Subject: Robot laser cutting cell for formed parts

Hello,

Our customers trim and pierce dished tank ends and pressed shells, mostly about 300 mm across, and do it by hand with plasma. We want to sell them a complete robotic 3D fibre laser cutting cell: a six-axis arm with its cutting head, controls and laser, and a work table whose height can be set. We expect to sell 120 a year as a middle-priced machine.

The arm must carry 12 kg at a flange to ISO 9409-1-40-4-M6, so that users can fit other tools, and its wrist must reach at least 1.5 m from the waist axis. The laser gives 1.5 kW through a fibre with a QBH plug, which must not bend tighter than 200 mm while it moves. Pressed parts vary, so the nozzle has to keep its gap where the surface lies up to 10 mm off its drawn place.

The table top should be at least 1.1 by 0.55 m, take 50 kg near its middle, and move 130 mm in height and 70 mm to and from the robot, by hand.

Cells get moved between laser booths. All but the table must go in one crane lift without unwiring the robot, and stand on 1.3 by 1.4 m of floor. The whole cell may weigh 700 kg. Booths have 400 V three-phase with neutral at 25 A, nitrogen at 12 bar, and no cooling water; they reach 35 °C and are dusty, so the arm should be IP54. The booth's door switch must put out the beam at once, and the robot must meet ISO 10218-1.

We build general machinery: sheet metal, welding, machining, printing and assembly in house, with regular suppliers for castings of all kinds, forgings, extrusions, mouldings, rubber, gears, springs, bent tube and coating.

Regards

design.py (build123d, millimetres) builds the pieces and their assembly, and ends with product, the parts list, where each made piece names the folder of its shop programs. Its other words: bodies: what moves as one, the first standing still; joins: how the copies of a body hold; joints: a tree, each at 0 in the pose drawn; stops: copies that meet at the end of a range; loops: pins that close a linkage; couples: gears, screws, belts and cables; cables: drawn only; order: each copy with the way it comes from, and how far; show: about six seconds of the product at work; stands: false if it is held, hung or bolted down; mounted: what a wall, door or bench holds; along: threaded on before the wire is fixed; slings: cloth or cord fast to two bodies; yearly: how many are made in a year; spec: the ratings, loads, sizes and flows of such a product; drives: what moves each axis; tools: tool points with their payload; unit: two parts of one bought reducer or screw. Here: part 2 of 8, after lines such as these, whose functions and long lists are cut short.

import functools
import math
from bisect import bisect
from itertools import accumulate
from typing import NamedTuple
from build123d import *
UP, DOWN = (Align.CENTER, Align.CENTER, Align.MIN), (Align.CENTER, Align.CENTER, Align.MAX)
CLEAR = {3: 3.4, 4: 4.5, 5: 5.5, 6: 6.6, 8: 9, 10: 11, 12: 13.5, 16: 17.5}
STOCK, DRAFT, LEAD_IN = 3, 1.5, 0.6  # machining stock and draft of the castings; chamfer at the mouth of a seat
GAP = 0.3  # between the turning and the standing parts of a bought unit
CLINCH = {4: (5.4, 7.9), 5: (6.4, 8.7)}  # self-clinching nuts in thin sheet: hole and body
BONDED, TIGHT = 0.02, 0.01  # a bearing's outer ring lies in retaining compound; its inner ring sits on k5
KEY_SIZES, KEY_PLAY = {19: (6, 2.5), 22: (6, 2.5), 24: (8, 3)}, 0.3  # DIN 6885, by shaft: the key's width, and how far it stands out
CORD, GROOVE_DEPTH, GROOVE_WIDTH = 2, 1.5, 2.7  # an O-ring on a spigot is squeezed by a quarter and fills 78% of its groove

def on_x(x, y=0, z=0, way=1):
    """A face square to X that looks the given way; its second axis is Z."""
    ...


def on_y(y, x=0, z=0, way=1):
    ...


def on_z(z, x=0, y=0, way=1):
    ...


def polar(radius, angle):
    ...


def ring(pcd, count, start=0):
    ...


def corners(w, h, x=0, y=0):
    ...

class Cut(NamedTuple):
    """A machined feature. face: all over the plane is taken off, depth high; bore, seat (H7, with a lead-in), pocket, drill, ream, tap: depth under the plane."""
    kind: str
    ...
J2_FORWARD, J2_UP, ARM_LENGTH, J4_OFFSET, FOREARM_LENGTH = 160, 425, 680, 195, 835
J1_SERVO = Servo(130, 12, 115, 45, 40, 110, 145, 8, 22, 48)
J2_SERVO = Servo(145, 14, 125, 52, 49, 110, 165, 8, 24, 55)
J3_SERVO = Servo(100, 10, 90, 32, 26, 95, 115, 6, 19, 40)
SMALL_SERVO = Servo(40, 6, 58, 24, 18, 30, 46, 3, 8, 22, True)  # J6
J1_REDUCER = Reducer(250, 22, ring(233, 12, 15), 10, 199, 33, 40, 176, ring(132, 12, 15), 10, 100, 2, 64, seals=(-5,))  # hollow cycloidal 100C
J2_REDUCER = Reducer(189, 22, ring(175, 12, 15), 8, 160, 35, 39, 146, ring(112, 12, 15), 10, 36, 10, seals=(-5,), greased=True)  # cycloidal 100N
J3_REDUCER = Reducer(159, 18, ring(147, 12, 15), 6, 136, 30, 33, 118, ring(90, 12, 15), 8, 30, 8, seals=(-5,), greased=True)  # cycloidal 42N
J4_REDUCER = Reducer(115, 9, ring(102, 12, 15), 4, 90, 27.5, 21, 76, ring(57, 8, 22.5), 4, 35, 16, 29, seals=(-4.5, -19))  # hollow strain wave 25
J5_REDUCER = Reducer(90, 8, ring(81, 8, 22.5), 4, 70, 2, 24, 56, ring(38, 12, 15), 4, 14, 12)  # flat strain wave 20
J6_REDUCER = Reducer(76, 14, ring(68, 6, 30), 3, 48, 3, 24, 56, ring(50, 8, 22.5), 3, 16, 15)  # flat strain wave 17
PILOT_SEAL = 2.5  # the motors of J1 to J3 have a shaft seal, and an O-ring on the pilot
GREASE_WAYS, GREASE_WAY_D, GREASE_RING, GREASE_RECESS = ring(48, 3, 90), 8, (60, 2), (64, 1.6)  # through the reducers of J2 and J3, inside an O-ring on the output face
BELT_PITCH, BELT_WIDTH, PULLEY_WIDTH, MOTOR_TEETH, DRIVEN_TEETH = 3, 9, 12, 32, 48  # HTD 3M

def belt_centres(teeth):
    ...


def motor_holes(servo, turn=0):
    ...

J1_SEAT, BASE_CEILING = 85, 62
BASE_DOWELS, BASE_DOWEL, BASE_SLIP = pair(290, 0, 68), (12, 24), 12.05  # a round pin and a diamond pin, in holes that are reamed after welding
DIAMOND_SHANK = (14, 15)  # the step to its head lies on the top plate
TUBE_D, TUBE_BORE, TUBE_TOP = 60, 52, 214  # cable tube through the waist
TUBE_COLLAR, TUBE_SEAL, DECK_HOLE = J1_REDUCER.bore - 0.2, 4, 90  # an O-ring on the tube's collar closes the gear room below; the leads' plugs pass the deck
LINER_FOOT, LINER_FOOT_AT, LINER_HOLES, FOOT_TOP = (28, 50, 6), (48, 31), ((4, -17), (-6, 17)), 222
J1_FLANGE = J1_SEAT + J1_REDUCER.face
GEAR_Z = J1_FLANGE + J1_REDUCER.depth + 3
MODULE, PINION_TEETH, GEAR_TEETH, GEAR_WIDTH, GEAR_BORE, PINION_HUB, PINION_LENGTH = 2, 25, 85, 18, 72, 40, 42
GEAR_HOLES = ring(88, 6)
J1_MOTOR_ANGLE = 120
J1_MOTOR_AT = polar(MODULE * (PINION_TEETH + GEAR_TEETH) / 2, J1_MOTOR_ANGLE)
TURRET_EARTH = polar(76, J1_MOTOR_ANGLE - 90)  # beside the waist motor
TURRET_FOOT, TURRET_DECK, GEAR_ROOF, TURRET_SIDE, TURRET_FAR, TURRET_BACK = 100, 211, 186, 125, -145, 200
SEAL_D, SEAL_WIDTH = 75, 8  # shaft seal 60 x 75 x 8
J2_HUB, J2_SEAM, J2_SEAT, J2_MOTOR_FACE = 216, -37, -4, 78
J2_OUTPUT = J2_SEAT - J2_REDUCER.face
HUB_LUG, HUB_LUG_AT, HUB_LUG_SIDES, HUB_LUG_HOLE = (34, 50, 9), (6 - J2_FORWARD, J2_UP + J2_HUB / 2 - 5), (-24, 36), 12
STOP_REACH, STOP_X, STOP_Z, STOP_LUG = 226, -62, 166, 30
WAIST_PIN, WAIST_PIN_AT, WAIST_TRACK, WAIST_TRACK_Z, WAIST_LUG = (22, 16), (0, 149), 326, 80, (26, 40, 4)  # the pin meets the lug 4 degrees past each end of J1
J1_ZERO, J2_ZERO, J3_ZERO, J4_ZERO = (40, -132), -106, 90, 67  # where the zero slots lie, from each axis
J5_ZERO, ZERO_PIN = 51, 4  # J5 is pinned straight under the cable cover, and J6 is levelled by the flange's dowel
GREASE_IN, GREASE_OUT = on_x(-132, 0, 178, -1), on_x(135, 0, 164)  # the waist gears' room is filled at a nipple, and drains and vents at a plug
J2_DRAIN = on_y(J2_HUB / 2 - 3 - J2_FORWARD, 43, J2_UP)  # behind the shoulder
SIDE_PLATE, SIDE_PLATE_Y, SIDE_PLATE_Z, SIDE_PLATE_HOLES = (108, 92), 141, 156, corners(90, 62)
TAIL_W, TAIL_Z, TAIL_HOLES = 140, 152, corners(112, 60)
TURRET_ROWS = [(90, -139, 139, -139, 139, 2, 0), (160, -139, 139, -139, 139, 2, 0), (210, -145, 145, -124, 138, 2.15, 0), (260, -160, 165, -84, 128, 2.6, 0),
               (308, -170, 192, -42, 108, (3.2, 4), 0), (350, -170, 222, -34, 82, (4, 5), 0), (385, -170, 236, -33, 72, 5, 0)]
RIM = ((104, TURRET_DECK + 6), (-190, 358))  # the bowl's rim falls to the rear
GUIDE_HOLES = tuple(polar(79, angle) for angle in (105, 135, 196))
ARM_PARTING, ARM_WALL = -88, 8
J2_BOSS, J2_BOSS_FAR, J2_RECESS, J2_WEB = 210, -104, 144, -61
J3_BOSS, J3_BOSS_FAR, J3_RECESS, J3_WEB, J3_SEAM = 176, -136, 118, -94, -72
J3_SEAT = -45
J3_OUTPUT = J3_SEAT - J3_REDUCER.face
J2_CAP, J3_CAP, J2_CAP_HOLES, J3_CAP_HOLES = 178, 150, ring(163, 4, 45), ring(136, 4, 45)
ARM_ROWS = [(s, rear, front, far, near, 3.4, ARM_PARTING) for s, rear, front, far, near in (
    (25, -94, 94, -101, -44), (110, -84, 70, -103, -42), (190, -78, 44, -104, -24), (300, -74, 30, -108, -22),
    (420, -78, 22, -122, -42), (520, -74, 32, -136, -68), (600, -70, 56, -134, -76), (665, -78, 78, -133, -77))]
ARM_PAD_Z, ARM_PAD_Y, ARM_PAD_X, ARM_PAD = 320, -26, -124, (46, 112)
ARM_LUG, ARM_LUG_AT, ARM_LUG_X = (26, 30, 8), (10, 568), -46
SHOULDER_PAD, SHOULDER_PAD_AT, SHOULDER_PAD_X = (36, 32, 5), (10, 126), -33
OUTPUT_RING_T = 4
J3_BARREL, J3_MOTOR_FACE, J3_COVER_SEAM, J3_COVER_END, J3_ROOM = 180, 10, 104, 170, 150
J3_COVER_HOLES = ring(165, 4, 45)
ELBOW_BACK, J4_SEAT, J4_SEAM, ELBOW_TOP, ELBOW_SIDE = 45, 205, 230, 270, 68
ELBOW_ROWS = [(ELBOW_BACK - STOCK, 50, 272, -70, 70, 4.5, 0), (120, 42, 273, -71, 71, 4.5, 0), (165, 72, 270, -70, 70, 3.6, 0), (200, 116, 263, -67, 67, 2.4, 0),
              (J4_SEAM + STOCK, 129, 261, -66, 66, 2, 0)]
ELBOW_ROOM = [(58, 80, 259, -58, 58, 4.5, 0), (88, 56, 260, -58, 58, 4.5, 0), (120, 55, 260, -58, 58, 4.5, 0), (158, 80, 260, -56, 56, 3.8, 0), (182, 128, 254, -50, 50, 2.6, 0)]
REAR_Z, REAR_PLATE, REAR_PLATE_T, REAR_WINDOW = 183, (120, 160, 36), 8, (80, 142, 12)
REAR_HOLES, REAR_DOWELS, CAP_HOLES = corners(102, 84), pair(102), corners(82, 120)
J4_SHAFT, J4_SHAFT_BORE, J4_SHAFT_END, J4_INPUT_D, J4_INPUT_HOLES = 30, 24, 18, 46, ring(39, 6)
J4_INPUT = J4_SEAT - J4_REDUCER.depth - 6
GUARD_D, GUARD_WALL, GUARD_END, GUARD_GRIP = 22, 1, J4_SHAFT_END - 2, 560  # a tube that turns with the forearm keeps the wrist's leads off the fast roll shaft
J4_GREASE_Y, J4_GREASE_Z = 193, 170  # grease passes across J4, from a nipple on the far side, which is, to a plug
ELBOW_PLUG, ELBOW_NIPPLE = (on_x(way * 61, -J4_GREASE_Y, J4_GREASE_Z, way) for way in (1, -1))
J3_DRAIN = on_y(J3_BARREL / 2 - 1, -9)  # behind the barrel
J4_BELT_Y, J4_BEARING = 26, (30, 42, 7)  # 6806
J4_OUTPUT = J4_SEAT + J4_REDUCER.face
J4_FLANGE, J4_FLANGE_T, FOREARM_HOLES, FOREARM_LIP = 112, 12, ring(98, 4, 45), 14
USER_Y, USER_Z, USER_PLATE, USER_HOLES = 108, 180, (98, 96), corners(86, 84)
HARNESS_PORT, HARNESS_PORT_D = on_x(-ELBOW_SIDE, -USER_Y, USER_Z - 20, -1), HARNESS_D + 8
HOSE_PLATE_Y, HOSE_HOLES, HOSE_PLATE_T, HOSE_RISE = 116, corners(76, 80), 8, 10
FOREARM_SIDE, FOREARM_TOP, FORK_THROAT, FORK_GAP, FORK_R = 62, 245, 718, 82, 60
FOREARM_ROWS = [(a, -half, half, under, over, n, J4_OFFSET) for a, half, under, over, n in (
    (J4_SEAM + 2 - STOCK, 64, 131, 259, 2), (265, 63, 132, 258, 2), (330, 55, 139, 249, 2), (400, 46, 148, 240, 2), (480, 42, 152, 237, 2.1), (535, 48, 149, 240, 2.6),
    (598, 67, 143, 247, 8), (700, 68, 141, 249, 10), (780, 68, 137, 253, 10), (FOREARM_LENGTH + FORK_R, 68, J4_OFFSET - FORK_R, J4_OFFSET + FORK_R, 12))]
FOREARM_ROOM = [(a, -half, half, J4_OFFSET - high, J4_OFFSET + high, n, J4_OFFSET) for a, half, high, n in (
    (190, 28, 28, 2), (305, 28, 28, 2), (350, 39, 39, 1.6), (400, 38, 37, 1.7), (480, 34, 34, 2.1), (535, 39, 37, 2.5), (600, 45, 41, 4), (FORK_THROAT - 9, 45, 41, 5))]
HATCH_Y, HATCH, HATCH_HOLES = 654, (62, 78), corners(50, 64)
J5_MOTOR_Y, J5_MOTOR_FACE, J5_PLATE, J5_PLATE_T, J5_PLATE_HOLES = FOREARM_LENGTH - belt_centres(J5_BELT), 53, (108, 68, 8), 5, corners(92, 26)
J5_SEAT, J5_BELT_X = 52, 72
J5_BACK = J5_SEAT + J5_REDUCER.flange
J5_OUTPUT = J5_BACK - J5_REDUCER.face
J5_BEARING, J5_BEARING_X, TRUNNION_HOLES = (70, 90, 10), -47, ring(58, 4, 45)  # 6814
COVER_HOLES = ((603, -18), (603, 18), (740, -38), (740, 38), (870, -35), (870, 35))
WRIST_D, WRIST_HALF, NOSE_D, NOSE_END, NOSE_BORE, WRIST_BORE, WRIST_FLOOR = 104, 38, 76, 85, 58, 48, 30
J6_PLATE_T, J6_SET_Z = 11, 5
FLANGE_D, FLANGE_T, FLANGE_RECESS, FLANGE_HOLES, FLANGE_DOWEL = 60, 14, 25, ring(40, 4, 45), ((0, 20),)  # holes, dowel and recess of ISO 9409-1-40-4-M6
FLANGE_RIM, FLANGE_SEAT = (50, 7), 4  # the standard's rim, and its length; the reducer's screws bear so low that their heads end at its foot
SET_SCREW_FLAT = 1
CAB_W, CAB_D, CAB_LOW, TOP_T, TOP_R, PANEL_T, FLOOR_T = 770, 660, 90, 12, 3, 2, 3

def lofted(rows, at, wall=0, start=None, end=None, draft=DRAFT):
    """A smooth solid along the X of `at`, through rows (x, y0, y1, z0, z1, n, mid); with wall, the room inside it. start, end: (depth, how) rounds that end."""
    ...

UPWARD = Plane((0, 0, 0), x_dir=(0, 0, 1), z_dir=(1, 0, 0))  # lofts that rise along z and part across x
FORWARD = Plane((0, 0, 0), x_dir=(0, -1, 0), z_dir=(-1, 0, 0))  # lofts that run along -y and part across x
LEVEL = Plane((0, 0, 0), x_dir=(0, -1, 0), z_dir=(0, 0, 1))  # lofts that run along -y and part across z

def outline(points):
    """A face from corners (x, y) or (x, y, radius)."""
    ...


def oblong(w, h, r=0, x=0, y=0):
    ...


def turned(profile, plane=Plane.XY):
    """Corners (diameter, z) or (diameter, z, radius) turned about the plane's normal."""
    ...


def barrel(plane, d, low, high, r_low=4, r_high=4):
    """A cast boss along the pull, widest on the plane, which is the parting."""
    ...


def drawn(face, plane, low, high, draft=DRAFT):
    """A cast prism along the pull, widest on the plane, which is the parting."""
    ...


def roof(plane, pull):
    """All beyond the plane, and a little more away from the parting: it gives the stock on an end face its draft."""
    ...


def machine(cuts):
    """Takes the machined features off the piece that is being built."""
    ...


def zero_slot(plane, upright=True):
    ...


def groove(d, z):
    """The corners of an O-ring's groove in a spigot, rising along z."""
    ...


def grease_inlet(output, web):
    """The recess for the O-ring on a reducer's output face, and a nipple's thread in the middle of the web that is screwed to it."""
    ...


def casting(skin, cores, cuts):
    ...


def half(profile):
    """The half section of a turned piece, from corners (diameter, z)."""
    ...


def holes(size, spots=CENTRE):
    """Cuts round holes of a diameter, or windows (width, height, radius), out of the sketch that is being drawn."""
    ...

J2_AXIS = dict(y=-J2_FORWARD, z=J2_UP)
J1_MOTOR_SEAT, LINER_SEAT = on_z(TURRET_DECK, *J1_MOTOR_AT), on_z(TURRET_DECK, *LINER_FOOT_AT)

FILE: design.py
TURRET_CUTS = [
    Cut("face", on_z(TURRET_FOOT, 0, 30, -1), (310, 360, 10), STOCK + 2),
    Cut("bore", on_z(TURRET_FOOT, way=-1), J1_REDUCER.od + 4, J1_FLANGE - TURRET_FOOT),
    Cut("bore", on_z(J1_FLANGE, way=-1), J1_REDUCER.body - 4, GEAR_ROOF - J1_FLANGE),
    Cut("seat", on_z(J1_FLANGE, way=-1), J1_REDUCER.body, J1_REDUCER.depth + 1),
    Cut("bore", on_z(GEAR_ROOF, way=-1), TUBE_D + 6, TURRET_DECK - GEAR_ROOF + 8),
    Cut("seat", on_z(GEAR_ROOF, way=-1), SEAL_D, SEAL_WIDTH + 1),
    Cut("tap", on_z(J1_FLANGE, way=-1), J1_REDUCER.screw, 21, J1_REDUCER.holes),
    Cut("bore", J1_MOTOR_SEAT.offset(9), 176, 9),
    Cut("bore", J1_MOTOR_SEAT, 62, TURRET_DECK - GEAR_Z + 3),
    Cut("seat", J1_MOTOR_SEAT, J1_SERVO.pilot, 7),
    Cut("tap", J1_MOTOR_SEAT, J1_SERVO.screw, 16, motor_holes(J1_SERVO, J1_MOTOR_ANGLE)),
    Cut("tap", J1_MOTOR_SEAT, 5, 11, (TURRET_EARTH, *GUIDE_HOLES)),
    Cut("face", LINER_SEAT, (LINER_FOOT[0] + 6, LINER_FOOT[1] + 6, 10), 9),
    Cut("tap", LINER_SEAT, 5, 11, LINER_HOLES),
    Cut("face", on_x(J2_SEAM, way=-1, **J2_AXIS), J2_HUB + 4, STOCK),
    Cut("bore", on_x(J2_SEAM, way=-1, **J2_AXIS), J2_REDUCER.od + 4, J2_SEAT - J2_SEAM),
    Cut("seat", on_x(J2_SEAT, way=-1, **J2_AXIS), J2_REDUCER.body, J2_REDUCER.depth + 2),
    Cut("tap", on_x(J2_SEAT, way=-1, **J2_AXIS), J2_REDUCER.screw, 16, J2_REDUCER.holes),
    Cut("bore", on_x(J2_MOTOR_FACE + 22, **J2_AXIS), 196, 22),
    Cut("seat", on_x(J2_MOTOR_FACE, **J2_AXIS), J2_SERVO.pilot, 8),
    Cut("tap", on_x(J2_MOTOR_FACE, **J2_AXIS), J2_SERVO.screw, 19, motor_holes(J2_SERVO)),
    Cut("face", on_x(TURRET_SIDE, SIDE_PLATE_Y + 4, SIDE_PLATE_Z + 8), (SIDE_PLATE[0] + 20, 130, 10), STOCK),
    Cut("tap", on_x(TURRET_SIDE, SIDE_PLATE_Y, SIDE_PLATE_Z), 5, 10, SIDE_PLATE_HOLES),
    Cut("face", on_y(TURRET_BACK, 0, TAIL_Z + 4), (TAIL_W + 10, 150, 10), STOCK + 1),
    Cut("tap", on_y(TURRET_BACK, 0, TAIL_Z), 5, 12, TAIL_HOLES),
    Cut("face", on_y(-STOP_REACH, STOP_X, STOP_Z, -1), 46, STOCK + 1),
    Cut("tap", on_y(-STOP_REACH, STOP_X, STOP_Z, -1), 8, 20),
    Cut("tap", on_z(TURRET_FOOT, *WAIST_PIN_AT, -1), 12, 24),
    Cut("drill", on_x(HUB_LUG_SIDES[1], *HUB_LUG_AT), 6, 12, ((0, HUB_LUG_HOLE),)),
    Cut("face", GREASE_IN, 18, 7), Cut("tap", GREASE_IN, 6, 8), Cut("drill", GREASE_IN, 5, 40),
    Cut("face", GREASE_OUT, 22, 5), Cut("tap", GREASE_OUT, 10, 11), Cut("drill", GREASE_OUT, 8.5, 44),
    Cut("face", J2_DRAIN, 22, 5), Cut("tap", J2_DRAIN, 10, 11), Cut("drill", J2_DRAIN, 8.5, 34),
    zero_slot(on_z(TURRET_FOOT, *J1_ZERO, -1)), zero_slot(on_x(J2_SEAM, J2_ZERO - J2_FORWARD, J2_UP, -1), False)]


@functools.cache
def turret_skin():
    """Round foot, rear block, stop lug, and a pedestal that sweeps up into the shoulder's barrel."""
    parting, back = on_x(0), TURRET_BACK + STOCK
    with BuildPart() as turret:
        add(lofted(TURRET_ROWS, UPWARD))
        above = outline([RIM[0], (300, RIM[0][1]), (300, 500), (RIM[1][0], 500), RIM[1]])
        add(drawn(above, parting, -150, 150, -DRAFT), mode=Mode.SUBTRACT)
        add(barrel(on_x(0, **J2_AXIS), J2_HUB, J2_SEAM - STOCK, J2_MOTOR_FACE + STOCK, 2, 10))
        block = outline([(60, 90), (back, 90), (back, TURRET_DECK + 8, 5), (60, TURRET_DECK + 8)])
        add(drawn(block, parting, TURRET_FAR, TURRET_SIDE + STOCK, 1.1))
        add(roof(on_z(TURRET_FOOT - STOCK - 1, way=-1), (1, 0, 0)), mode=Mode.SUBTRACT)
        add(drawn(oblong(*HUB_LUG, *HUB_LUG_AT), parting, *HUB_LUG_SIDES))
        add(drawn(oblong(130, STOP_LUG, 5, 65 - STOP_REACH - STOCK, STOP_Z), parting, STOP_X - 22, 14))
    return turret.part


@functools.cache
def turret_cores():
    """The gear room, the shoulder's bore, the bowl that the waist motor stands in, and the battery bay."""
    gear_room = turned([(0, 55), (232, 55), (244, J1_FLANGE - STOCK), (J1_REDUCER.body - 10, J1_FLANGE - STOCK), (J1_REDUCER.body - 12, GEAR_ROOF - STOCK, 5), (0, GEAR_ROOF - STOCK)])
    shoulder = turned([(0, -75), (182, -75), (186, J2_SEAT - STOCK), (153, J2_SEAT - STOCK), (150, 54, 6), (103, 54), (99, 115), (0, 115)], on_x(0, **J2_AXIS))
    with BuildPart() as bowl:
        extrude(on_x(92) * outline([(-48, TURRET_DECK + STOCK, 12), (245, TURRET_DECK + STOCK), (245, 330), (-48, 330, 12)]), amount=-270)
        extrude(on_x(74) * outline([(-105, TURRET_DECK + 10, 16), (-30, TURRET_DECK + 6), (-30, 276), (-125, 292, 16)]), amount=-100)
    with BuildPart() as bay:
        with BuildSketch(on_z(TURRET_FOOT + 12)):
            add(oblong(242, 110, 8, -10, TURRET_BACK - 71))
            holes(276)
            holes(84, [J1_MOTOR_AT])
            holes(36, [WAIST_PIN_AT])
            add(oblong(60, 40, 0, -130, 80), mode=Mode.SUBTRACT)
            add(oblong(60, 40, 0, 110, 80), mode=Mode.SUBTRACT)
        extrude(amount=GEAR_ROOF - TURRET_FOOT - 10)
        extrude(on_y(170, 0, TAIL_Z) * oblong(88, 60, 8), amount=75)
    return [gear_room, shoulder, bowl.part, bay.part]


def make_turret():
    return casting(turret_skin(), turret_cores(), TURRET_CUTS)


J2_NIPPLE, J3_NIPPLE = on_x(J2_WEB, way=-1), on_x(J3_WEB, 0, ARM_LENGTH, -1)  # under the caps
LOWER_ARM_CUTS = [
    Cut("face", on_x(J2_SEAM - 2), J2_BOSS + 4, STOCK),
    Cut("seat", on_x(J2_SEAM - 2), J2_REDUCER.output, J2_SEAM - 2 - J2_OUTPUT),
    Cut("drill", on_x(J2_OUTPUT), CLEAR[J2_REDUCER.out_screw], J2_OUTPUT - J2_WEB + 4, J2_REDUCER.out_holes),
    Cut("face", on_x(J3_SEAM - 2, 0, ARM_LENGTH), J3_BOSS + 10, STOCK + 1),
    Cut("seat", on_x(J3_SEAM - 2, 0, ARM_LENGTH), J3_REDUCER.output, J3_SEAM - 2 - J3_OUTPUT),
    Cut("drill", on_x(J3_OUTPUT, 0, ARM_LENGTH), CLEAR[J3_REDUCER.out_screw], J3_OUTPUT - J3_WEB + 4, J3_REDUCER.out_holes),
    Cut("face", on_x(J2_BOSS_FAR, way=-1), J2_BOSS - 10, STOCK),
    Cut("bore", on_x(J2_WEB - STOCK - 1, way=-1), J2_RECESS - 8, STOCK + 1),
    Cut("tap", on_x(J2_BOSS_FAR, way=-1), 4, 10, J2_CAP_HOLES),
    Cut("face", on_x(J3_BOSS_FAR, 0, ARM_LENGTH, -1), J3_BOSS - 6, STOCK),
    Cut("bore", on_x(J3_WEB - STOCK - 1, 0, ARM_LENGTH, -1), J3_RECESS - 8, STOCK + 1),
    Cut("tap", on_x(J3_BOSS_FAR, 0, ARM_LENGTH, -1), 4, 10, J3_CAP_HOLES),
    Cut("face", on_x(ARM_PAD_X, ARM_PAD_Y, ARM_PAD_Z, -1), (ARM_PAD[0] + 14, ARM_PAD[1] + 14, 10), STOCK),
    Cut("tap", on_x(ARM_PAD_X, ARM_PAD_Y, ARM_PAD_Z, -1), 5, 12, ((0, -24), (0, 24))),
    Cut("drill", on_x(ARM_LUG_X, *ARM_LUG_AT), 6, 12),
    *grease_inlet(on_x(J2_OUTPUT), J2_NIPPLE), *grease_inlet(on_x(J3_OUTPUT, 0, ARM_LENGTH), J3_NIPPLE),
    zero_slot(on_x(J2_SEAM - 2, J2_ZERO), False), zero_slot(on_x(J3_SEAM - 2, J3_ZERO, ARM_LENGTH), False)]


@functools.cache
def lower_arm_skin():
    """A beam that bows to the rear and steps sideways between its two bosses, with a pad for the sleeve's clamp, one over the shoulder, and a lug under the elbow."""
    with BuildPart() as arm:
        add(lofted(ARM_ROWS, UPWARD))
        add(barrel(on_x(ARM_PARTING), J2_BOSS, J2_BOSS_FAR - STOCK - ARM_PARTING, J2_SEAM - 2 + STOCK - ARM_PARTING, 12, 2))
        add(barrel(on_x(ARM_PARTING, 0, ARM_LENGTH), J3_BOSS, J3_BOSS_FAR - STOCK - ARM_PARTING, J3_SEAM - 2 + STOCK - ARM_PARTING, 10, 2))
        add(drawn(oblong(*ARM_PAD, 14, ARM_PAD_Y, ARM_PAD_Z), on_x(ARM_PARTING), ARM_PAD_X - STOCK - ARM_PARTING, 12))
        add(drawn(oblong(*ARM_LUG, *ARM_LUG_AT), on_x(ARM_PARTING), -6, ARM_LUG_X - ARM_PARTING))
        add(drawn(oblong(*SHOULDER_PAD, *SHOULDER_PAD_AT), on_x(ARM_PARTING), -6, SHOULDER_PAD_X - ARM_PARTING))
    return arm.part


@functools.cache
def lower_arm_cores():
    """One core: the beam's room, and the screw recess in each boss."""
    with BuildPart() as core:
        add(lofted([(78, *ARM_ROWS[1][1:]), *ARM_ROWS[1:-2], (606, -56, 44, -132, -77, 3.4, ARM_PARTING)], UPWARD, ARM_WALL))
        for z, recess, web, far, way in ((0, J2_RECESS, J2_WEB, J2_BOSS_FAR, 1), (ARM_LENGTH, J3_RECESS, J3_WEB, J3_BOSS_FAR, -1)):
            add(turned([(0, far - 35), (recess - 3, far - 35), (recess, far), (recess - 2, web - STOCK, 3), (0, web - STOCK)], on_x(0, 0, z)))
            with Locations(((far + web) / 2, 0, z + way * (recess / 2 + 8))):
                Box(20, 56, 50)
    return [core.part]


def make_lower_arm():
    return casting(lower_arm_skin(), lower_arm_cores(), LOWER_ARM_CUTS)


ELBOW_CUTS = [
    Cut("face", on_x(J3_SEAM, way=-1), J3_BARREL + 4, STOCK),
    Cut("bore", on_x(J3_SEAM, way=-1), J3_REDUCER.od + 3, J3_SEAT - J3_SEAM),
    Cut("seat", on_x(J3_SEAT, way=-1), J3_REDUCER.body, J3_REDUCER.depth + 2),
    Cut("tap", on_x(J3_SEAT, way=-1), J3_REDUCER.screw, 14, J3_REDUCER.holes),
    Cut("face", HARNESS_PORT, HARNESS_PORT_D + 12, 5),
    Cut("bore", HARNESS_PORT, HARNESS_PORT_D, 17),
    Cut("face", on_x(J3_COVER_SEAM), J3_BARREL + 4, STOCK),
    Cut("tap", on_x(J3_COVER_SEAM), 4, 11, J3_COVER_HOLES),
    Cut("bore", on_x(J3_MOTOR_FACE + STOCK + 1), J3_ROOM - 10, STOCK + 1),
    Cut("seat", on_x(J3_MOTOR_FACE), J3_SERVO.pilot, 7),
    Cut("tap", on_x(J3_MOTOR_FACE), J3_SERVO.screw, 13, motor_holes(J3_SERVO)),
    Cut("face", on_x(ELBOW_SIDE, -USER_Y, USER_Z), (USER_PLATE[0] + 4, USER_PLATE[1] + 4, 6), 5),
    Cut("pocket", on_x(ELBOW_SIDE, -USER_Y, USER_Z - 2), (48, 80, 12), 16),
    Cut("tap", on_x(ELBOW_SIDE, -USER_Y, USER_Z), 4, 9, USER_HOLES),
    Cut("face", on_y(-ELBOW_BACK, 0, 187), (160, 191, 10), STOCK),
    Cut("pocket", on_y(-ELBOW_BACK, 0, REAR_Z - 11), REAR_WINDOW, 16),
    Cut("tap", on_y(-ELBOW_BACK, 0, REAR_Z), 5, 11, REAR_HOLES),
    Cut("face", on_y(-J4_SEAM, 0, J4_OFFSET, -1), 140, STOCK),
    Cut("bore", on_y(-J4_SEAM, 0, J4_OFFSET, -1), J4_REDUCER.od + 2, J4_SEAM - J4_SEAT),
    Cut("seat", on_y(-J4_SEAT, 0, J4_OFFSET, -1), J4_REDUCER.body, J4_REDUCER.depth + 2),
    Cut("tap", on_y(-J4_SEAT, 0, J4_OFFSET, -1), J4_REDUCER.screw, 9, J4_REDUCER.holes),
    Cut("face", on_z(ELBOW_TOP, 0, -HOSE_PLATE_Y), (130, 160, 10), 5),
    Cut("tap", on_z(ELBOW_TOP, 0, -HOSE_PLATE_Y), 6, 10, HOSE_HOLES),
    Cut("ream", on_y(-ELBOW_BACK, 0, REAR_Z), 5, 9, REAR_DOWELS),
    Cut("face", ELBOW_PLUG, 22, 8), Cut("tap", ELBOW_PLUG, 10, 10), Cut("drill", ELBOW_PLUG, 5, 27),
    Cut("face", ELBOW_NIPPLE, 18, 8), Cut("tap", ELBOW_NIPPLE, 6, 8), Cut("drill", ELBOW_NIPPLE, 5, 27),
    Cut("face", J3_DRAIN, 22, 5), Cut("tap", J3_DRAIN, 10, 11), Cut("sink", J3_DRAIN, 8.5, 30),
    zero_slot(on_x(J3_SEAM, J3_ZERO, 0, -1), False), zero_slot(on_y(-J4_SEAM, 0, J4_OFFSET + J4_ZERO, -1))]


@functools.cache
def elbow_skin():
    """The barrel of J3, and a box that closes to the round nose of J4."""
    with BuildPart() as elbow:
        add(lofted(ELBOW_ROWS, FORWARD))
        add(roof(on_y(STOCK - ELBOW_BACK - 0.2, 0, J4_OFFSET), (1, 0, 0)), mode=Mode.SUBTRACT)
        add(roof(on_y(0.2 - J4_SEAM - STOCK, 0, J4_OFFSET, -1), (1, 0, 0)), mode=Mode.SUBTRACT)
        add(drawn(oblong(98, 36, 4, -HOSE_PLATE_Y, ELBOW_TOP + STOCK + 0.5 - 18), on_x(0), -46, 46))  # pad for the hose bracket
        add(drawn(oblong(30, 26, 8, -98, -8), on_x(0), -14, 10))  # lug in front of the barrel
        add(barrel(on_x(0), J3_BARREL + 4, J3_SEAM - STOCK, J3_COVER_SEAM + STOCK, 2, 2))
    return elbow.part


@functools.cache
def elbow_cores():
    barrel_room = turned([(0, -110), (150, -110), (155, J3_SEAT - STOCK), (129, J3_SEAT - STOCK), (127, -9, 4), (88, -9), (88, J3_MOTOR_FACE + STOCK),
                          (J3_ROOM - 2, J3_MOTOR_FACE + STOCK, 3), (J3_ROOM, J3_COVER_SEAM), (J3_ROOM - 4, 140), (0, 140)], on_x(0))
    with BuildPart() as room:
        add(lofted(ELBOW_ROOM, FORWARD))
        add(turned([(0, 170), (83, 170), (83, J4_SEAT + STOCK), (108, J4_SEAT + STOCK), (108, 265), (0, 265)], on_y(0, 0, J4_OFFSET, -1)))
        add(drawn(oblong(60, 110, 6, -35, REAR_Z - 3), on_x(0), -34, 34))
        add(Rot(-45, 0, 0) * drawn(oblong(56, 26, 6, -94), on_x(34), -12, 12))  # the way for the J3 motor's leads
        add(barrel_room, mode=Mode.SUBTRACT)
    return [barrel_room, room.part]


def make_elbow_housing():
    return casting(elbow_skin(), elbow_cores(), ELBOW_CUTS)


J5_AXIS = dict(y=-FOREARM_LENGTH, z=J4_OFFSET)
POCKET_Y = J4_OUTPUT + J4_FLANGE_T + FOREARM_LIP
FLUTE, FLUTE_FLOOR, FLUTE_SEAT = (236, 36, 5), 29, (20, 46, 5)  # a straight driver reaches the forearm's screws along four flutes, which are milled from the sides

FOREARM_CUTS = [
    Cut("face", on_y(-J4_SEAM - 2, 0, J4_OFFSET), 136, STOCK),
    Cut("seat", on_y(-J4_SEAM - 2, 0, J4_OFFSET), J4_FLANGE, J4_OUTPUT + J4_FLANGE_T - J4_SEAM - 2),
    Cut("drill", on_y(-J4_OUTPUT - J4_FLANGE_T, 0, J4_OFFSET), CLEAR[6], FOREARM_LIP + 2, FOREARM_HOLES),
    *[cut for way in (1, -1) for cut in (
        *(Cut("pocket", on_x(way * FOREARM_SIDE, -POCKET_Y - size[0] / 2, J4_OFFSET, way), size, FOREARM_SIDE - FLUTE_FLOOR, tuple((0, side * (FLUTE_FLOOR + FLUTE[1] / 2)) for side in (-1, 1)))
          for size in (FLUTE, FLUTE_SEAT)),
        Cut("face", on_x(way * FOREARM_SIDE, -730, J4_OFFSET, way), (350, 130, 10), 7),
        Cut("tap", on_x(way * FOREARM_SIDE, 0, J4_OFFSET, way), 4, 9, tuple((-way * a, u) for a, u in COVER_HOLES)))],
    Cut("bore", on_x(FOREARM_SIDE, **J5_AXIS), J5_REDUCER.od + 1, FOREARM_SIDE - J5_SEAT),
    Cut("seat", on_x(J5_SEAT, **J5_AXIS), J5_REDUCER.body, 13),
    Cut("tap", on_x(J5_SEAT, **J5_AXIS), J5_REDUCER.screw, 13, J5_REDUCER.holes),
    Cut("pocket", on_x(FOREARM_SIDE, -J5_MOTOR_Y, J4_OFFSET), (J5_PLATE[0] + 2, J5_PLATE[1] + 2, 8), FOREARM_SIDE - J5_MOTOR_FACE),
    Cut("pocket", on_x(J5_MOTOR_FACE, -J5_MOTOR_Y, J4_OFFSET), (68, 64, 6), 14),
    Cut("tap", on_x(J5_MOTOR_FACE, -J5_MOTOR_Y, J4_OFFSET), 4, 13, J5_PLATE_HOLES),
    Cut("bore", on_x(-FOREARM_SIDE, way=-1, **J5_AXIS), J5_BEARING[1] - 6, 23),
    Cut("seat", on_x(-FOREARM_SIDE, way=-1, **J5_AXIS), J5_BEARING[1] + BONDED, FOREARM_SIDE + J5_BEARING_X),
    Cut("pocket", on_x(-FOREARM_SIDE, -J5_MOTOR_Y, J4_OFFSET, -1), (68, 64, 6), 23),
    Cut("face", on_z(FOREARM_TOP, 0, -HATCH_Y), (HATCH[0] + 2, HATCH[1] + 2, 6), 5),
    Cut("tap", on_z(FOREARM_TOP, 0, -HATCH_Y), 4, 13, HATCH_HOLES),
    zero_slot(on_y(-J4_SEAM - 2, 0, J4_OFFSET + J4_ZERO)), Cut("ream", on_x(-FOREARM_SIDE, -FOREARM_LENGTH - J5_ZERO, J4_OFFSET, -1), ZERO_PIN, 24)]


@functools.cache
def forearm_skin():
    """A horn that narrows to a neck and widens again into the wrist's fork."""
    with BuildPart() as forearm:
        add(lofted(FOREARM_ROWS, LEVEL, end=(FORK_R, "y"), draft=2.5))
        add(roof(on_y(STOCK - J4_SEAM - 2.2, 0, J4_OFFSET), (0, 0, 1)), mode=Mode.SUBTRACT)
        add(drawn(oblong(FORK_GAP, 220, 8, 0, -FORK_THROAT - 110), on_z(J4_OFFSET), -70, 70, -1.1), mode=Mode.SUBTRACT)
    return forearm.part


@functools.cache
def forearm_cores():
    with BuildPart() as core:
        add(lofted(FOREARM_ROOM, LEVEL))
        add(drawn(oblong(40, 54, 8, 0, -HATCH_Y), on_z(J4_OFFSET + 20), 0, 55))
    return [core.part]


def make_forearm():
    return casting(forearm_skin(), forearm_cores(), FOREARM_CUTS)


WRIST_CUTS = [
    Cut("face", on_x(WRIST_HALF), WRIST_D + 4, STOCK),
    Cut("seat", on_x(WRIST_HALF), J5_REDUCER.output, WRIST_HALF - J5_OUTPUT),
    Cut("drill", on_x(J5_OUTPUT), CLEAR[J5_REDUCER.out_screw], 10, J5_REDUCER.out_holes),
    Cut("face", on_x(-WRIST_HALF, way=-1), WRIST_D + 4, STOCK),
    Cut("bore", on_x(-WRIST_HALF, way=-1), WRIST_BORE - 1, WRIST_HALF + WRIST_FLOOR),
    Cut("seat", on_x(-WRIST_HALF, way=-1), WRIST_BORE, 5),
    Cut("tap", on_x(-WRIST_HALF, way=-1), 4, 10, TRUNNION_HOLES),
    Cut("face", on_y(-NOSE_END, way=-1), NOSE_D + 4, STOCK),
    Cut("seat", on_y(-NOSE_END, way=-1), NOSE_BORE + 2, 4),
    Cut("tap", on_y(-NOSE_END, way=-1), J6_REDUCER.screw, 12, J6_REDUCER.holes),
    Cut("ream", on_x(-WRIST_HALF, -J5_ZERO, 0, -1), ZERO_PIN, 5)]


@functools.cache
def wrist_skin():
    with BuildPart() as wrist:
        add(barrel(on_x(0), WRIST_D, -WRIST_HALF - STOCK, WRIST_HALF + STOCK, 7, 7))
        add(turned([(0, 10), (NOSE_D - 0.4, 10), (NOSE_D - 0.4, NOSE_END + STOCK), (0, NOSE_END + STOCK)], on_y(0, way=-1)))
        add(roof(on_y(0.2 - NOSE_END - STOCK, way=-1), (1, 0, 0)), mode=Mode.SUBTRACT)
    return wrist.part


@functools.cache
def wrist_cores():
    with BuildPart() as core:
        add(turned([(0, -40), (NOSE_BORE - 2, -40, 22), (NOSE_BORE - 2, NOSE_END + 35), (0, NOSE_END + 35)], on_y(0, way=-1)))
        add(turned([(0, 0), (WRIST_BORE - 6, 0), (WRIST_BORE - 10, 65), (0, 65)], on_x(0, way=-1)))
    return [core.part]


def make_wrist_body():
    return casting(wrist_skin(), wrist_cores(), WRIST_CUTS)


# ================================================================ bought drive parts
def key_size(shaft):
    return KEY_SIZES[shaft][0], shaft / 2 + KEY_SIZES[shaft][1]


def servo_rotor_d(s):
    return round(0.5 * s.flange)


def make_servo_stator(s):
    """Flange, pilot and wound frame, with the power plug on its +x side."""
    body = s.flange * 0.96
    with BuildPart() as stator:
        with BuildSketch():
            RectangleRounded(s.flange, s.flange, s.flange * 0.09)
            holes(s.screw if s.tapped and not s.through else CLEAR[s.screw], motor_holes(s))
        extrude(amount=-s.lip)
        with BuildSketch():
            RectangleRounded(body, body, body * 0.1)
            holes((s.flange * 0.3, s.flange * 0.3, s.flange * 0.08), ring(s.pcd + s.flange * 0.18, 4, 45))
            if s.flange > 120:  # ribs
                holes((4, s.flange * 0.12, 1), corners(body, s.flange * 0.26))
                holes((s.flange * 0.12, 4, 1), corners(s.flange * 0.26, body))
        extrude(amount=-s.stator)
        pilot = [(s.pilot, 2.5), (0, 2.5)] if s.tapped else [*groove(s.pilot, PILOT_SEAL), (s.pilot, 6), (0, 6)]
        revolve(half([(0, 0), (s.pilot, 0), *pilot]), Axis.Z)
        if s.flange > 120:
            with Locations((body / 2 + 12, 0, 24 - s.stator)):
                Box(28, 40, 40)
        with Locations((0, 0, -s.lip - 4)):
            Cylinder(servo_rotor_d(s) / 2 + 0.5, s.stator, align=DOWN, mode=Mode.SUBTRACT)
        Hole(s.shaft / 2 + GAP)
    return stator.part


def make_servo_rotor(s):
    tail, end = s.shaft * 0.6, -s.stator - s.brake - s.encoder * 0.6
    drum, top, bottom = servo_rotor_d(s), -s.lip - 4 - GAP, GAP - s.stator
    with BuildPart() as rotor:
        revolve(half([(0, end), (tail, end), (tail, bottom), (drum, bottom), (drum, top), (s.shaft, top), (s.shaft, s.reach - 0.5), (s.shaft - 1, s.reach), (0, s.reach)]), Axis.Z)
        if s.tapped:
            with Locations((s.shaft - SET_SCREW_FLAT, 0, 8)):
                Box(s.shaft, s.shaft, s.reach, align=UP, mode=Mode.SUBTRACT)
        else:
            with Locations((0, 0, s.reach - 28)):
                Box(key_size(s.shaft)[1], key_size(s.shaft)[0], 25, align=(Align.MIN, Align.CENTER, Align.MIN))
    return rotor.part


def make_servo_brake(s):
    d, top, bottom, bore = s.flange * 0.94, -s.stator, -s.stator - s.brake, s.shaft * 0.6 + 2 * GAP
    waist = top - s.brake * 0.45
    with BuildPart() as brake:
        revolve(half([(bore, top), (d, top), (d, waist), (d - 3, waist - 1), (d - 3, bottom, s.flange * 0.05), (bore, bottom)]), Axis.Z)
    return brake.part


def make_servo_encoder(s):
    d, top, bore = s.flange * 0.7, -s.stator - s.brake, s.shaft * 0.6 + 2 * GAP
    with BuildPart() as encoder:
        revolve(half([(bore, top), (d + 2, top), (d, top - s.encoder, 3), (0, top - s.encoder), (0, top - s.encoder * 0.7), (bore, top - s.encoder * 0.7)]), Axis.Z)
        with Locations((d / 2, 0, top - s.encoder * 0.55)):
            Box(s.flange * 0.24, s.flange * 0.18, s.encoder * 0.5)
        if s.flange > 120:  # the cap's screw
            with Locations((0, d / 4, top - s.encoder)):
                Cylinder(4, 1.5, align=DOWN)
    return encoder.part


def make_reducer_case(r, ports=()):
    """ports: where grease passes its wall."""
    front, bore = max(r.body, r.output + 5), r.core + 2 * GAP
    grooves = [corner for z in sorted(r.seals) for corner in groove(r.body, z)]
    with BuildPart() as case:
        revolve(half([(bore, -r.depth), (r.body - 1.2, -r.depth), (r.body, 0.6 - r.depth), *grooves, (r.body, 0), (r.od, 0), (r.od, r.flange), (front, r.flange), (front, r.face - 5.6),
                      (front - 1.2, r.face - 5), (r.output + 2 * GAP, r.face - 5), (r.output + 2 * GAP, 2), (bore, 2)]), Axis.Z)
        machine([Cut("drill", on_z(r.flange), CLEAR[r.screw], r.flange, r.holes), *(Cut("drill", port, 6, r.body / 2) for port in ports)])
        if r.greased:
            machine([Cut("drill", on_z(2), GREASE_WAY_D, r.depth + 2, GREASE_WAYS)])
    return case.part


J4_PORTS = [Plane(Rot(0, 0, side * math.degrees(math.acos(2 * (J4_OFFSET - J4_GREASE_Z) / J4_REDUCER.body))) * on_x(J4_REDUCER.body / 2, 0, J4_GREASE_Y - J4_SEAT).location) for side in (1, -1)]


def out_depth(r):
    return 2 * r.out_screw + 1


def make_reducer_output(r):
    inside = [(r.core + 2 * GAP, r.core_top + GAP), (r.core + 2 * GAP, 2 + GAP)] if r.core_top > 2 else []
    with BuildPart() as output:
        revolve(half([(r.output, 2 + GAP), (r.output, r.face - 0.5), (r.output - 1, r.face), (r.bore, r.face), (r.bore, max(r.core_top, 2) + GAP), *inside]), Axis.Z)
        machine([Cut("drill", on_z(r.face), r.out_screw, out_depth(r), r.out_holes)])
        if r.greased:
            machine([Cut("drill", on_z(r.face), GREASE_WAY_D, r.face, GREASE_WAYS), Cut("bore", on_z(2, way=-1), GREASE_RING[0], 4)])
    return output.part


def flat_in_bore(shaft, low, high):
    with Locations(((shaft + 0.1) / 2 - SET_SCREW_FLAT, 0, low)):
        Box(1.5 * SET_SCREW_FLAT, 0.75 * shaft, high - low, align=(Align.MIN, Align.CENTER, Align.MIN))


def make_input_gear(r, servo, motor_face):
    """The reducer's sun shaft or wave generator, bored for the motor's shaft; motor_face: how far behind the seat the motor's flange lies."""
    mouth, floor = 8 - motor_face, servo.reach - motor_face + 0.1
    with BuildPart() as gear:
        revolve(half([(servo.shaft + 1, mouth), (r.core, mouth), (r.core, r.core_top), (0, r.core_top), (0, floor), (servo.shaft, floor), (servo.shaft, mouth + 0.5)]), Axis.Z)
        if servo.tapped:
            machine([Cut("drill", on_x(r.core / 2, 0, J6_SET_Z), 4, r.core / 2)])
        else:
            with Locations((0, 0, mouth)):
                Box(key_size(servo.shaft)[1] + KEY_PLAY, key_size(servo.shaft)[0], floor - mouth, align=(Align.MIN, Align.CENTER, Align.MIN), mode=Mode.SUBTRACT)
    return gear.part


J1_INPUT_FACE, J4_INPUT_FACE = on_z(J1_FLANGE - GEAR_Z, way=-1), on_z(J4_INPUT - J4_SEAT, way=-1)


def make_waist_input():
    r, back = J1_REDUCER, J1_FLANGE - GEAR_Z
    with BuildPart() as sleeve:
        revolve(half([(r.bore, back - 5), (GEAR_BORE, back - 5), (GEAR_BORE, back), (r.core, back), (r.core, r.core_top), (r.bore, r.core_top)]), Axis.Z)
        machine([Cut("drill", J1_INPUT_FACE, 5, 12, GEAR_HOLES)])
    return sleeve.part


def make_roll_input():
    r, back = J4_REDUCER, J4_INPUT - J4_SEAT
    with BuildPart() as shaft:
        revolve(half([(r.bore, back), (J4_INPUT_D, back), (J4_INPUT_D, -r.depth - GAP), (r.core, -r.depth - GAP), (r.core, r.core_top), (r.bore, r.core_top)]), Axis.Z)
        machine([Cut("drill", J4_INPUT_FACE, 3, 5.5, J4_INPUT_HOLES)])
    return shaft.part


def make_pitch_input():
    r, end = J5_REDUCER, J5_BACK - J5_BELT_X - PULLEY_WIDTH / 2
    with BuildPart() as shaft:
        revolve(half([(0, end), (r.core - 1, end), (r.core, end + 0.5), (r.core, r.core_top), (0, r.core_top)]), Axis.Z)
        with Locations((r.core - SET_SCREW_FLAT, 0, end)):
            Box(r.core, r.core, PULLEY_WIDTH, align=UP, mode=Mode.SUBTRACT)
    return shaft.part


def pitch_radius(teeth):
    return teeth * BELT_PITCH / (2 * math.pi)


BELT_LAND, BELT_BACK, BELT_TOOTH = 0.4, 0.8, 1.1


def make_pulley(teeth, bore, flanged=False):
    """Only the motor's pulley has flanges: the belt is hooked over it, and slid sideways onto the other."""
    tip = pitch_radius(teeth) - BELT_LAND
    with BuildPart() as pulley:
        with BuildSketch():
            Circle(tip)
            with PolarLocations(tip - 0.25, teeth):
                Circle(1.05, mode=Mode.SUBTRACT)
        extrude(amount=PULLEY_WIDTH / 2, both=True)
        if flanged:
            with Locations((0, 0, PULLEY_WIDTH / 2 - 0.5), (0, 0, 0.5 - PULLEY_WIDTH / 2)):
                Cylinder(tip + 2.5, 1)
        Hole(bore / 2)
        machine([Cut("drill", on_x(tip + 1), 4, tip + 1)])
    return pulley.part


def make_belt(teeth):
    """Round the driven pulley at the origin and the motor's on +x."""
    r1, r2, c = pitch_radius(DRIVEN_TEETH), pitch_radius(MOTOR_TEETH), belt_centres(teeth)
    a = math.asin((r1 - r2) / c)
    wrap, run = r1 * (math.pi / 2 + a), c * math.cos(a)

    def point(s, h):
        side, s = (1, s) if s >= 0 else (-1, -s)
        if s < wrap:
            x, y = -(r1 + h) * math.cos(s / r1), (r1 + h) * math.sin(s / r1)
        elif s < wrap + run:
            x, y = (r1 + h) * math.sin(a) + (s - wrap) * math.cos(a), (r1 + h) * math.cos(a) - (s - wrap) * math.sin(a)
        else:
            turn = math.pi / 2 - a - (s - wrap - run) / r2
            x, y = c + (r2 + h) * math.cos(turn), (r2 + h) * math.sin(turn)
        return x, side * y

    tooth = ((-0.9, -BELT_LAND), (-0.4, -BELT_LAND - BELT_TOOTH), (0.4, -BELT_LAND - BELT_TOOTH), (0.9, -BELT_LAND))
    with BuildPart() as belt:
        with BuildSketch():
            with BuildLine():
                ThreePointArc(point(-wrap, BELT_BACK), point(0, BELT_BACK), point(wrap, BELT_BACK))
                Line(point(wrap, BELT_BACK), point(wrap + run, BELT_BACK))
                ThreePointArc(point(wrap + run, BELT_BACK), (c + r2 + BELT_BACK, 0), point(-wrap - run, BELT_BACK))
                Line(point(-wrap - run, BELT_BACK), point(-wrap, BELT_BACK))
            make_face()
            add(outline([point(k * BELT_PITCH + u, h) for k in range(1 - teeth // 2, teeth // 2 + 1) for u, h in tooth]), mode=Mode.SUBTRACT)
        extrude(amount=BELT_WIDTH / 2, both=True)
    return belt.part


def make_ring(bore, d, width):
    with BuildPart() as piece:
        with BuildSketch():
            Circle(d / 2)
            holes(bore)
        extrude(amount=width)
    return piece.part


def make_bearing_ring(size, outer):
    bore, d, width = size
    rim = (d - bore) * 0.32
    return make_ring(bore + rim + 2 * GAP, d, width) if outer else make_ring(bore, bore + rim, width)


SOCKET_HEADS = {3: 5.5, 4: 7, 5: 8.5, 6: 10, 8: 13, 10: 16, 12: 18, 16: 24}
KEYS = {3: 2.5, 4: 3, 5: 4, 6: 5, 8: 6, 10: 8, 12: 10, 16: 14}


@functools.cache
def make_screw(standard, d, length):
    """ISO 4762 socket cap, ISO 7380 button head or ISO 4026 set screw."""
    tip = min(0.12 * d, 0.6)
    head = {4762: [(SOCKET_HEADS[d], 0), (SOCKET_HEADS[d], 0.9 * d), (0.9 * SOCKET_HEADS[d], d)], 7380: [(1.9 * d, 0), (1.9 * d, 0.1 * d), (1.6 * d, 0.33 * d), (0.85 * d, 0.55 * d)], 4026: []}[standard]
    top = head[-1][1] if head else 0
    with BuildPart() as screw:
        revolve(half([(0, -length), (d - 2 * tip, -length), (d, tip - length), (d, 0), *head, (0, top)]), Axis.Z)
        with BuildSketch(Plane.XY.offset(top)):
            RegularPolygon((KEYS[d] if standard == 4762 else 0.55 * d) / 2, 6, major_radius=False)
        extrude(amount=-(0.55 if standard == 4762 else 0.33) * d, mode=Mode.SUBTRACT)
    return screw.part


def make_dowel(d, length):
    return make_turned([(0, 0), (d - 1, 0), (d, 0.8), (d, length - 0.8), (d - 1, length), (0, length)])


def make_diamond_pin():
    """Its shank is pressed into the base. Its head bears only across the line to the round dowel, so an error of a tenth in their pitch does no harm."""
    head, shank, step, end = BASE_DOWEL[0], DIAMOND_SHANK[0] + 0.02, TOP_T - 1, TOP_T - 1 + DIAMOND_SHANK[1]
    with BuildPart() as pin:
        revolve(half([(0, 0), (head - 2, 0), (head, 1), (head, step), (shank, step), (shank, end - 1), (shank - 1, end), (0, end)]), Axis.Z)
        with BuildSketch():
            Circle(head)
            Polygon((1.5, -6), (4.5, 0), (1.5, 6), (-1.5, 6), (-4.5, 0), (-1.5, -6), align=None, mode=Mode.SUBTRACT)
        extrude(amount=step, mode=Mode.SUBTRACT)
    return pin.part


def make_clinch_nut(d):
    shank, body = CLINCH[d]
    return make_turned([(d, -0.9), (shank, -0.9), (shank, 0), (body, 0), (body, 2), (d, 2)])


def make_o_ring(bore, cord):
    with BuildPart() as seal:
        Torus((bore + cord) / 2, cord / 2)
    return seal.part


def spigot_seal(d):
    """The bore and the cord of the O-ring for a spigot."""
    return round(d - 2 * GROOVE_DEPTH), CORD


def make_nut(d, flats, height):
    with BuildPart() as nut:
        with BuildSketch():
            RegularPolygon(flats / 2, 6, major_radius=False)
            holes(d)
        extrude(amount=height)
    return nut.part


# ================================================================ the arm's turned pieces and gears
def gear_outline(teeth, backlash=0.1):
    """Involute teeth of 20 degrees, the first on +x."""
    r = MODULE * teeth / 2
    base, root, tip = r * math.cos(math.radians(20)), r - 1.25 * MODULE, r + MODULE

    def flank(radius):
        angle = math.acos(base / max(radius, base))
        return math.degrees((math.pi * MODULE / 2 - backlash) / (2 * r) + math.tan(math.radians(20)) - math.radians(20) - math.tan(angle) + angle)

    start = max(base, root)
    radii, step = (start, (2 * start + tip) / 3, tip), 360 / teeth
    with BuildSketch() as wheel:
        with BuildLine():
            for k in range(teeth):
                rising, falling = ([polar(q, k * step + side * flank(q)) for q in radii[::-side]] for side in (-1, 1))
                ThreePointArc(*rising)
                Line(rising[-1], falling[0])
                ThreePointArc(*falling)
                foot = [polar(root, k * step + flank(start)), polar(root, (k + 1) * step - flank(start))] if start > root else []
                Polyline(falling[-1], *foot, polar(start, (k + 1) * step - flank(start)))
        make_face()
    return wheel.sketch.face()


GEAR_TIP, PINION_TIP = MODULE * (GEAR_TEETH + 2), MODULE * (PINION_TEETH + 2)
GEAR_WEB = 8
GEAR_PROFILE = [(GEAR_BORE + 1, 0), (GEAR_TIP, 0), (GEAR_TIP, GEAR_WIDTH), (GEAR_TIP - 28, GEAR_WIDTH), (GEAR_TIP - 48, GEAR_WEB), (GEAR_BORE, GEAR_WEB), (GEAR_BORE, 0.5)]
GEAR_CUTS = [Cut("drill", on_z(GEAR_WEB), CLEAR[5], GEAR_WEB + 1, GEAR_HOLES)]
PINION_PROFILE = [(J1_SERVO.shaft, 0), (PINION_TIP, 0), (PINION_TIP, GEAR_WIDTH + 2), (PINION_HUB, GEAR_WIDTH + 2), (PINION_HUB, PINION_LENGTH - 1), (PINION_HUB - 2, PINION_LENGTH),
                  (J1_SERVO.shaft + 1, PINION_LENGTH), (J1_SERVO.shaft, PINION_LENGTH - 0.5)]
PINION_SET_Z = 33
PINION_CUTS = [Cut("tap", on_y(PINION_HUB / 2, 0, PINION_SET_Z), 6, 12)]


def make_centre_gear():
    with BuildPart() as gear:
        revolve(half(GEAR_PROFILE), Axis.Z)
        extrude(gear_outline(GEAR_TEETH), amount=GEAR_WIDTH, dir=(0, 0, 1), mode=Mode.INTERSECT)
        machine(GEAR_CUTS)
    return gear.part


def make_pinion():
    with BuildPart() as pinion:
        revolve(half(PINION_PROFILE), Axis.Z)
        extrude(gear_outline(PINION_TEETH), amount=PINION_LENGTH, dir=(0, 0, 1), mode=Mode.INTERSECT)
        Box(key_size(J1_SERVO.shaft)[1] + KEY_PLAY, key_size(J1_SERVO.shaft)[0], PINION_LENGTH, align=(Align.MIN, Align.CENTER, Align.MIN), mode=Mode.SUBTRACT)
        machine(PINION_CUTS)
    return pinion.part


def make_turned(profile, cuts=()):
    with BuildPart() as piece:
        revolve(half(profile), Axis.Z)
        machine(cuts)
    return piece.part


PRESS = 0.08  # interference of a press fit
TUBE_LENGTH, TUBE_SEAT = TUBE_TOP - BASE_CEILING, J1_SEAT - BASE_CEILING
CABLE_TUBE_PROFILE = [(TUBE_BORE + 2, 0), (TUBE_D - 1, 0), (TUBE_D + PRESS, 2), (TUBE_D + PRESS, TUBE_SEAT), (TUBE_COLLAR, TUBE_SEAT), *groove(TUBE_COLLAR, TUBE_SEAT + TUBE_SEAL),
                      (TUBE_COLLAR, TUBE_SEAT + 8), (TUBE_D, TUBE_SEAT + 12), (TUBE_D, TUBE_LENGTH - 3), (TUBE_D - 2, TUBE_LENGTH), (TUBE_BORE + 2, TUBE_LENGTH), (TUBE_BORE, TUBE_LENGTH - 1), (TUBE_BORE, 1)]


def make_cable_tube():
    return make_turned(CABLE_TUBE_PROFILE)


ROLL_SHAFT_LENGTH, ROLL_SHOULDER = J4_INPUT - J4_SHAFT_END, ELBOW_BACK - REAR_PLATE_T + J4_BEARING[2] - J4_SHAFT_END
ROLL_SHAFT_PROFILE = [(J4_SHAFT_BORE, 0), (J4_SHAFT - 1, 0), (J4_SHAFT, 0.5), (J4_SHAFT, ROLL_SHOULDER - J4_BEARING[2] - 1), (J4_SHAFT + TIGHT, ROLL_SHOULDER - J4_BEARING[2]),
                      (J4_SHAFT + TIGHT, ROLL_SHOULDER), (J4_SHAFT + 2, ROLL_SHOULDER), (J4_SHAFT + 2, ROLL_SHAFT_LENGTH - 5), (J4_INPUT_D, ROLL_SHAFT_LENGTH - 5),
                      (J4_INPUT_D, ROLL_SHAFT_LENGTH), (J4_REDUCER.bore - 0.02, ROLL_SHAFT_LENGTH), (J4_REDUCER.bore - 0.02, ROLL_SHAFT_LENGTH + 2.5), (J4_REDUCER.bore - 1, ROLL_SHAFT_LENGTH + 3),
                      (J4_SHAFT_BORE, ROLL_SHAFT_LENGTH + 3)]
ROLL_SHAFT_CUTS = [Cut("drill", on_z(ROLL_SHAFT_LENGTH), CLEAR[3], 6, J4_INPUT_HOLES),
                   Cut("face", on_x(J4_SHAFT / 2 - SET_SCREW_FLAT), (30, 2 * (J4_BELT_Y - J4_SHAFT_END) + PULLEY_WIDTH, 6), 2)]


def make_roll_shaft():
    return make_turned(ROLL_SHAFT_PROFILE, ROLL_SHAFT_CUTS)


SPACER_D, SPACER_WALL, SPACER_LENGTH = J4_SHAFT + 3, 1.4, ELBOW_BACK - REAR_PLATE_T - J4_BELT_Y - PULLEY_WIDTH / 2


def make_pulley_spacer():
    return make_ring(SPACER_D - 2 * SPACER_WALL, SPACER_D, SPACER_LENGTH)


ROLL_FLANGE_PROFILE = [(J4_REDUCER.output + 0.02, 0), (J4_REDUCER.output + 0.02, -1.5), (J4_REDUCER.output + 1, -2), (J4_FLANGE - 0.15, -2), (J4_FLANGE - 0.15, J4_FLANGE_T - 0.6),
                       (J4_FLANGE - 1.2, J4_FLANGE_T), (GUARD_D + 1, J4_FLANGE_T), (GUARD_D + 2 * BONDED, J4_FLANGE_T - 0.5), (GUARD_D + 2 * BONDED, 0)]
ROLL_FLANGE_CUTS = [Cut("sink", on_z(J4_FLANGE_T), 8, 5, J4_REDUCER.out_holes), Cut("drill", on_z(J4_FLANGE_T), CLEAR[4], J4_FLANGE_T + 1, J4_REDUCER.out_holes),
                    Cut("tap", on_z(J4_FLANGE_T), 6, J4_FLANGE_T + 4, FOREARM_HOLES)]


def make_roll_flange():
    return make_turned(ROLL_FLANGE_PROFILE, ROLL_FLANGE_CUTS)


GUARD_LENGTH, GUARD_BORE = GUARD_GRIP - GUARD_END, GUARD_D - 2 * GUARD_WALL


def make_guard_tube():
    return make_ring(GUARD_BORE, GUARD_D, GUARD_LENGTH)


TRUNNION_LENGTH = -J5_BEARING_X - WRIST_HALF + J5_BEARING[2]
TRUNNION_PROFILE = [(34, -4), (WRIST_BORE - 1, -4), (WRIST_BORE - 0.02, -3.5), (WRIST_BORE - 0.02, 0), (J5_BEARING[0] - 1, 0), (J5_BEARING[0] + TIGHT, 0.5), (J5_BEARING[0] + TIGHT, TRUNNION_LENGTH),
                    (J5_BEARING[0] + 5, TRUNNION_LENGTH), (J5_BEARING[0] + 5, TRUNNION_LENGTH + 3), (38, TRUNNION_LENGTH + 3), (32, TRUNNION_LENGTH), (32, -3)]
TRUNNION_CUTS = [Cut("drill", on_z(TRUNNION_LENGTH + 3), CLEAR[4], TRUNNION_LENGTH + 4, TRUNNION_HOLES)]


def make_trunnion():
    return make_turned(TRUNNION_PROFILE, TRUNNION_CUTS)


J6_PLATE_PROFILE = [(SMALL_SERVO.pilot + 0.02, 0), (NOSE_BORE - 2, 0), (NOSE_BORE - 2, -3), (NOSE_BORE + 1, -3), (NOSE_BORE + 1.98, -2.5), (NOSE_BORE + 1.98, 0), (NOSE_D, 0), (NOSE_D, J6_PLATE_T),
                    (J6_REDUCER.body + 1, J6_PLATE_T), (J6_REDUCER.body + 0.02, J6_PLATE_T - 0.5), (J6_REDUCER.body + 0.02, J6_PLATE_T - 3.5), (SMALL_SERVO.pilot + 0.02, J6_PLATE_T - 3.5)]
J6_PLATE_CUTS = [Cut("drill", on_z(J6_PLATE_T), CLEAR[3], J6_PLATE_T + 1, J6_REDUCER.holes), Cut("sink", on_z(J6_PLATE_T), 6.5, 7, motor_holes(SMALL_SERVO)),
                 Cut("drill", on_z(J6_PLATE_T), CLEAR[3], J6_PLATE_T + 1, motor_holes(SMALL_SERVO))]


def make_wrist_motor_plate():
    return make_turned(J6_PLATE_PROFILE, J6_PLATE_CUTS)


FLANGE_PROFILE = [(J6_REDUCER.output + 0.02, 0), (J6_REDUCER.output + 0.02, -1.5), (J6_REDUCER.output + 1, -2), (FLANGE_D, -2), (FLANGE_D, FLANGE_T - FLANGE_RIM[1]),
                  (FLANGE_RIM[0] - 0.02, FLANGE_T - FLANGE_RIM[1]), (FLANGE_RIM[0] - 0.02, FLANGE_T - 0.6), (FLANGE_RIM[0] - 1.2, FLANGE_T),
                  (FLANGE_RECESS + 1, FLANGE_T), (FLANGE_RECESS + 0.01, FLANGE_T - 0.5), (FLANGE_RECESS + 0.01, FLANGE_T - 6), (12, FLANGE_T - 6), (12, 0)]
FLANGE_CUTS = [Cut("sink", on_z(FLANGE_T), 6, FLANGE_T - FLANGE_SEAT, J6_REDUCER.out_holes), Cut("drill", on_z(FLANGE_T), CLEAR[3], FLANGE_T + 1, J6_REDUCER.out_holes),
               Cut("tap", on_z(FLANGE_T), 6, FLANGE_T + 2, FLANGE_HOLES), Cut("ream", on_z(FLANGE_T), 6, 7, FLANGE_DOWEL)]


def make_tool_flange():
    return make_turned(FLANGE_PROFILE, FLANGE_CUTS)


# ================================================================ the arm's plates and covers
CAP_T = 2


def make_boss_cap(d, spots):
    with BuildPart() as cap:
        with BuildSketch():
            Circle(d / 2)
            holes(CLEAR[4], spots)
        extrude(amount=CAP_T)
    return cap.part


def make_shoulder_cap():
    return make_boss_cap(J2_CAP, J2_CAP_HOLES)


def make_elbow_cap():
    return make_boss_cap(J3_CAP, J3_CAP_HOLES)

def make_output_ring(r):
    """Spreads the load of the screws' heads on the cast web."""
    middle = math.hypot(*r.out_holes[0])
    with BuildPart() as washer:
        with BuildSketch():
            Circle(middle + r.out_screw + 1)
            holes(2 * (middle - r.out_screw - 3))
            holes(CLEAR[r.out_screw], r.out_holes)
        extrude(amount=OUTPUT_RING_T)
    return washer.part
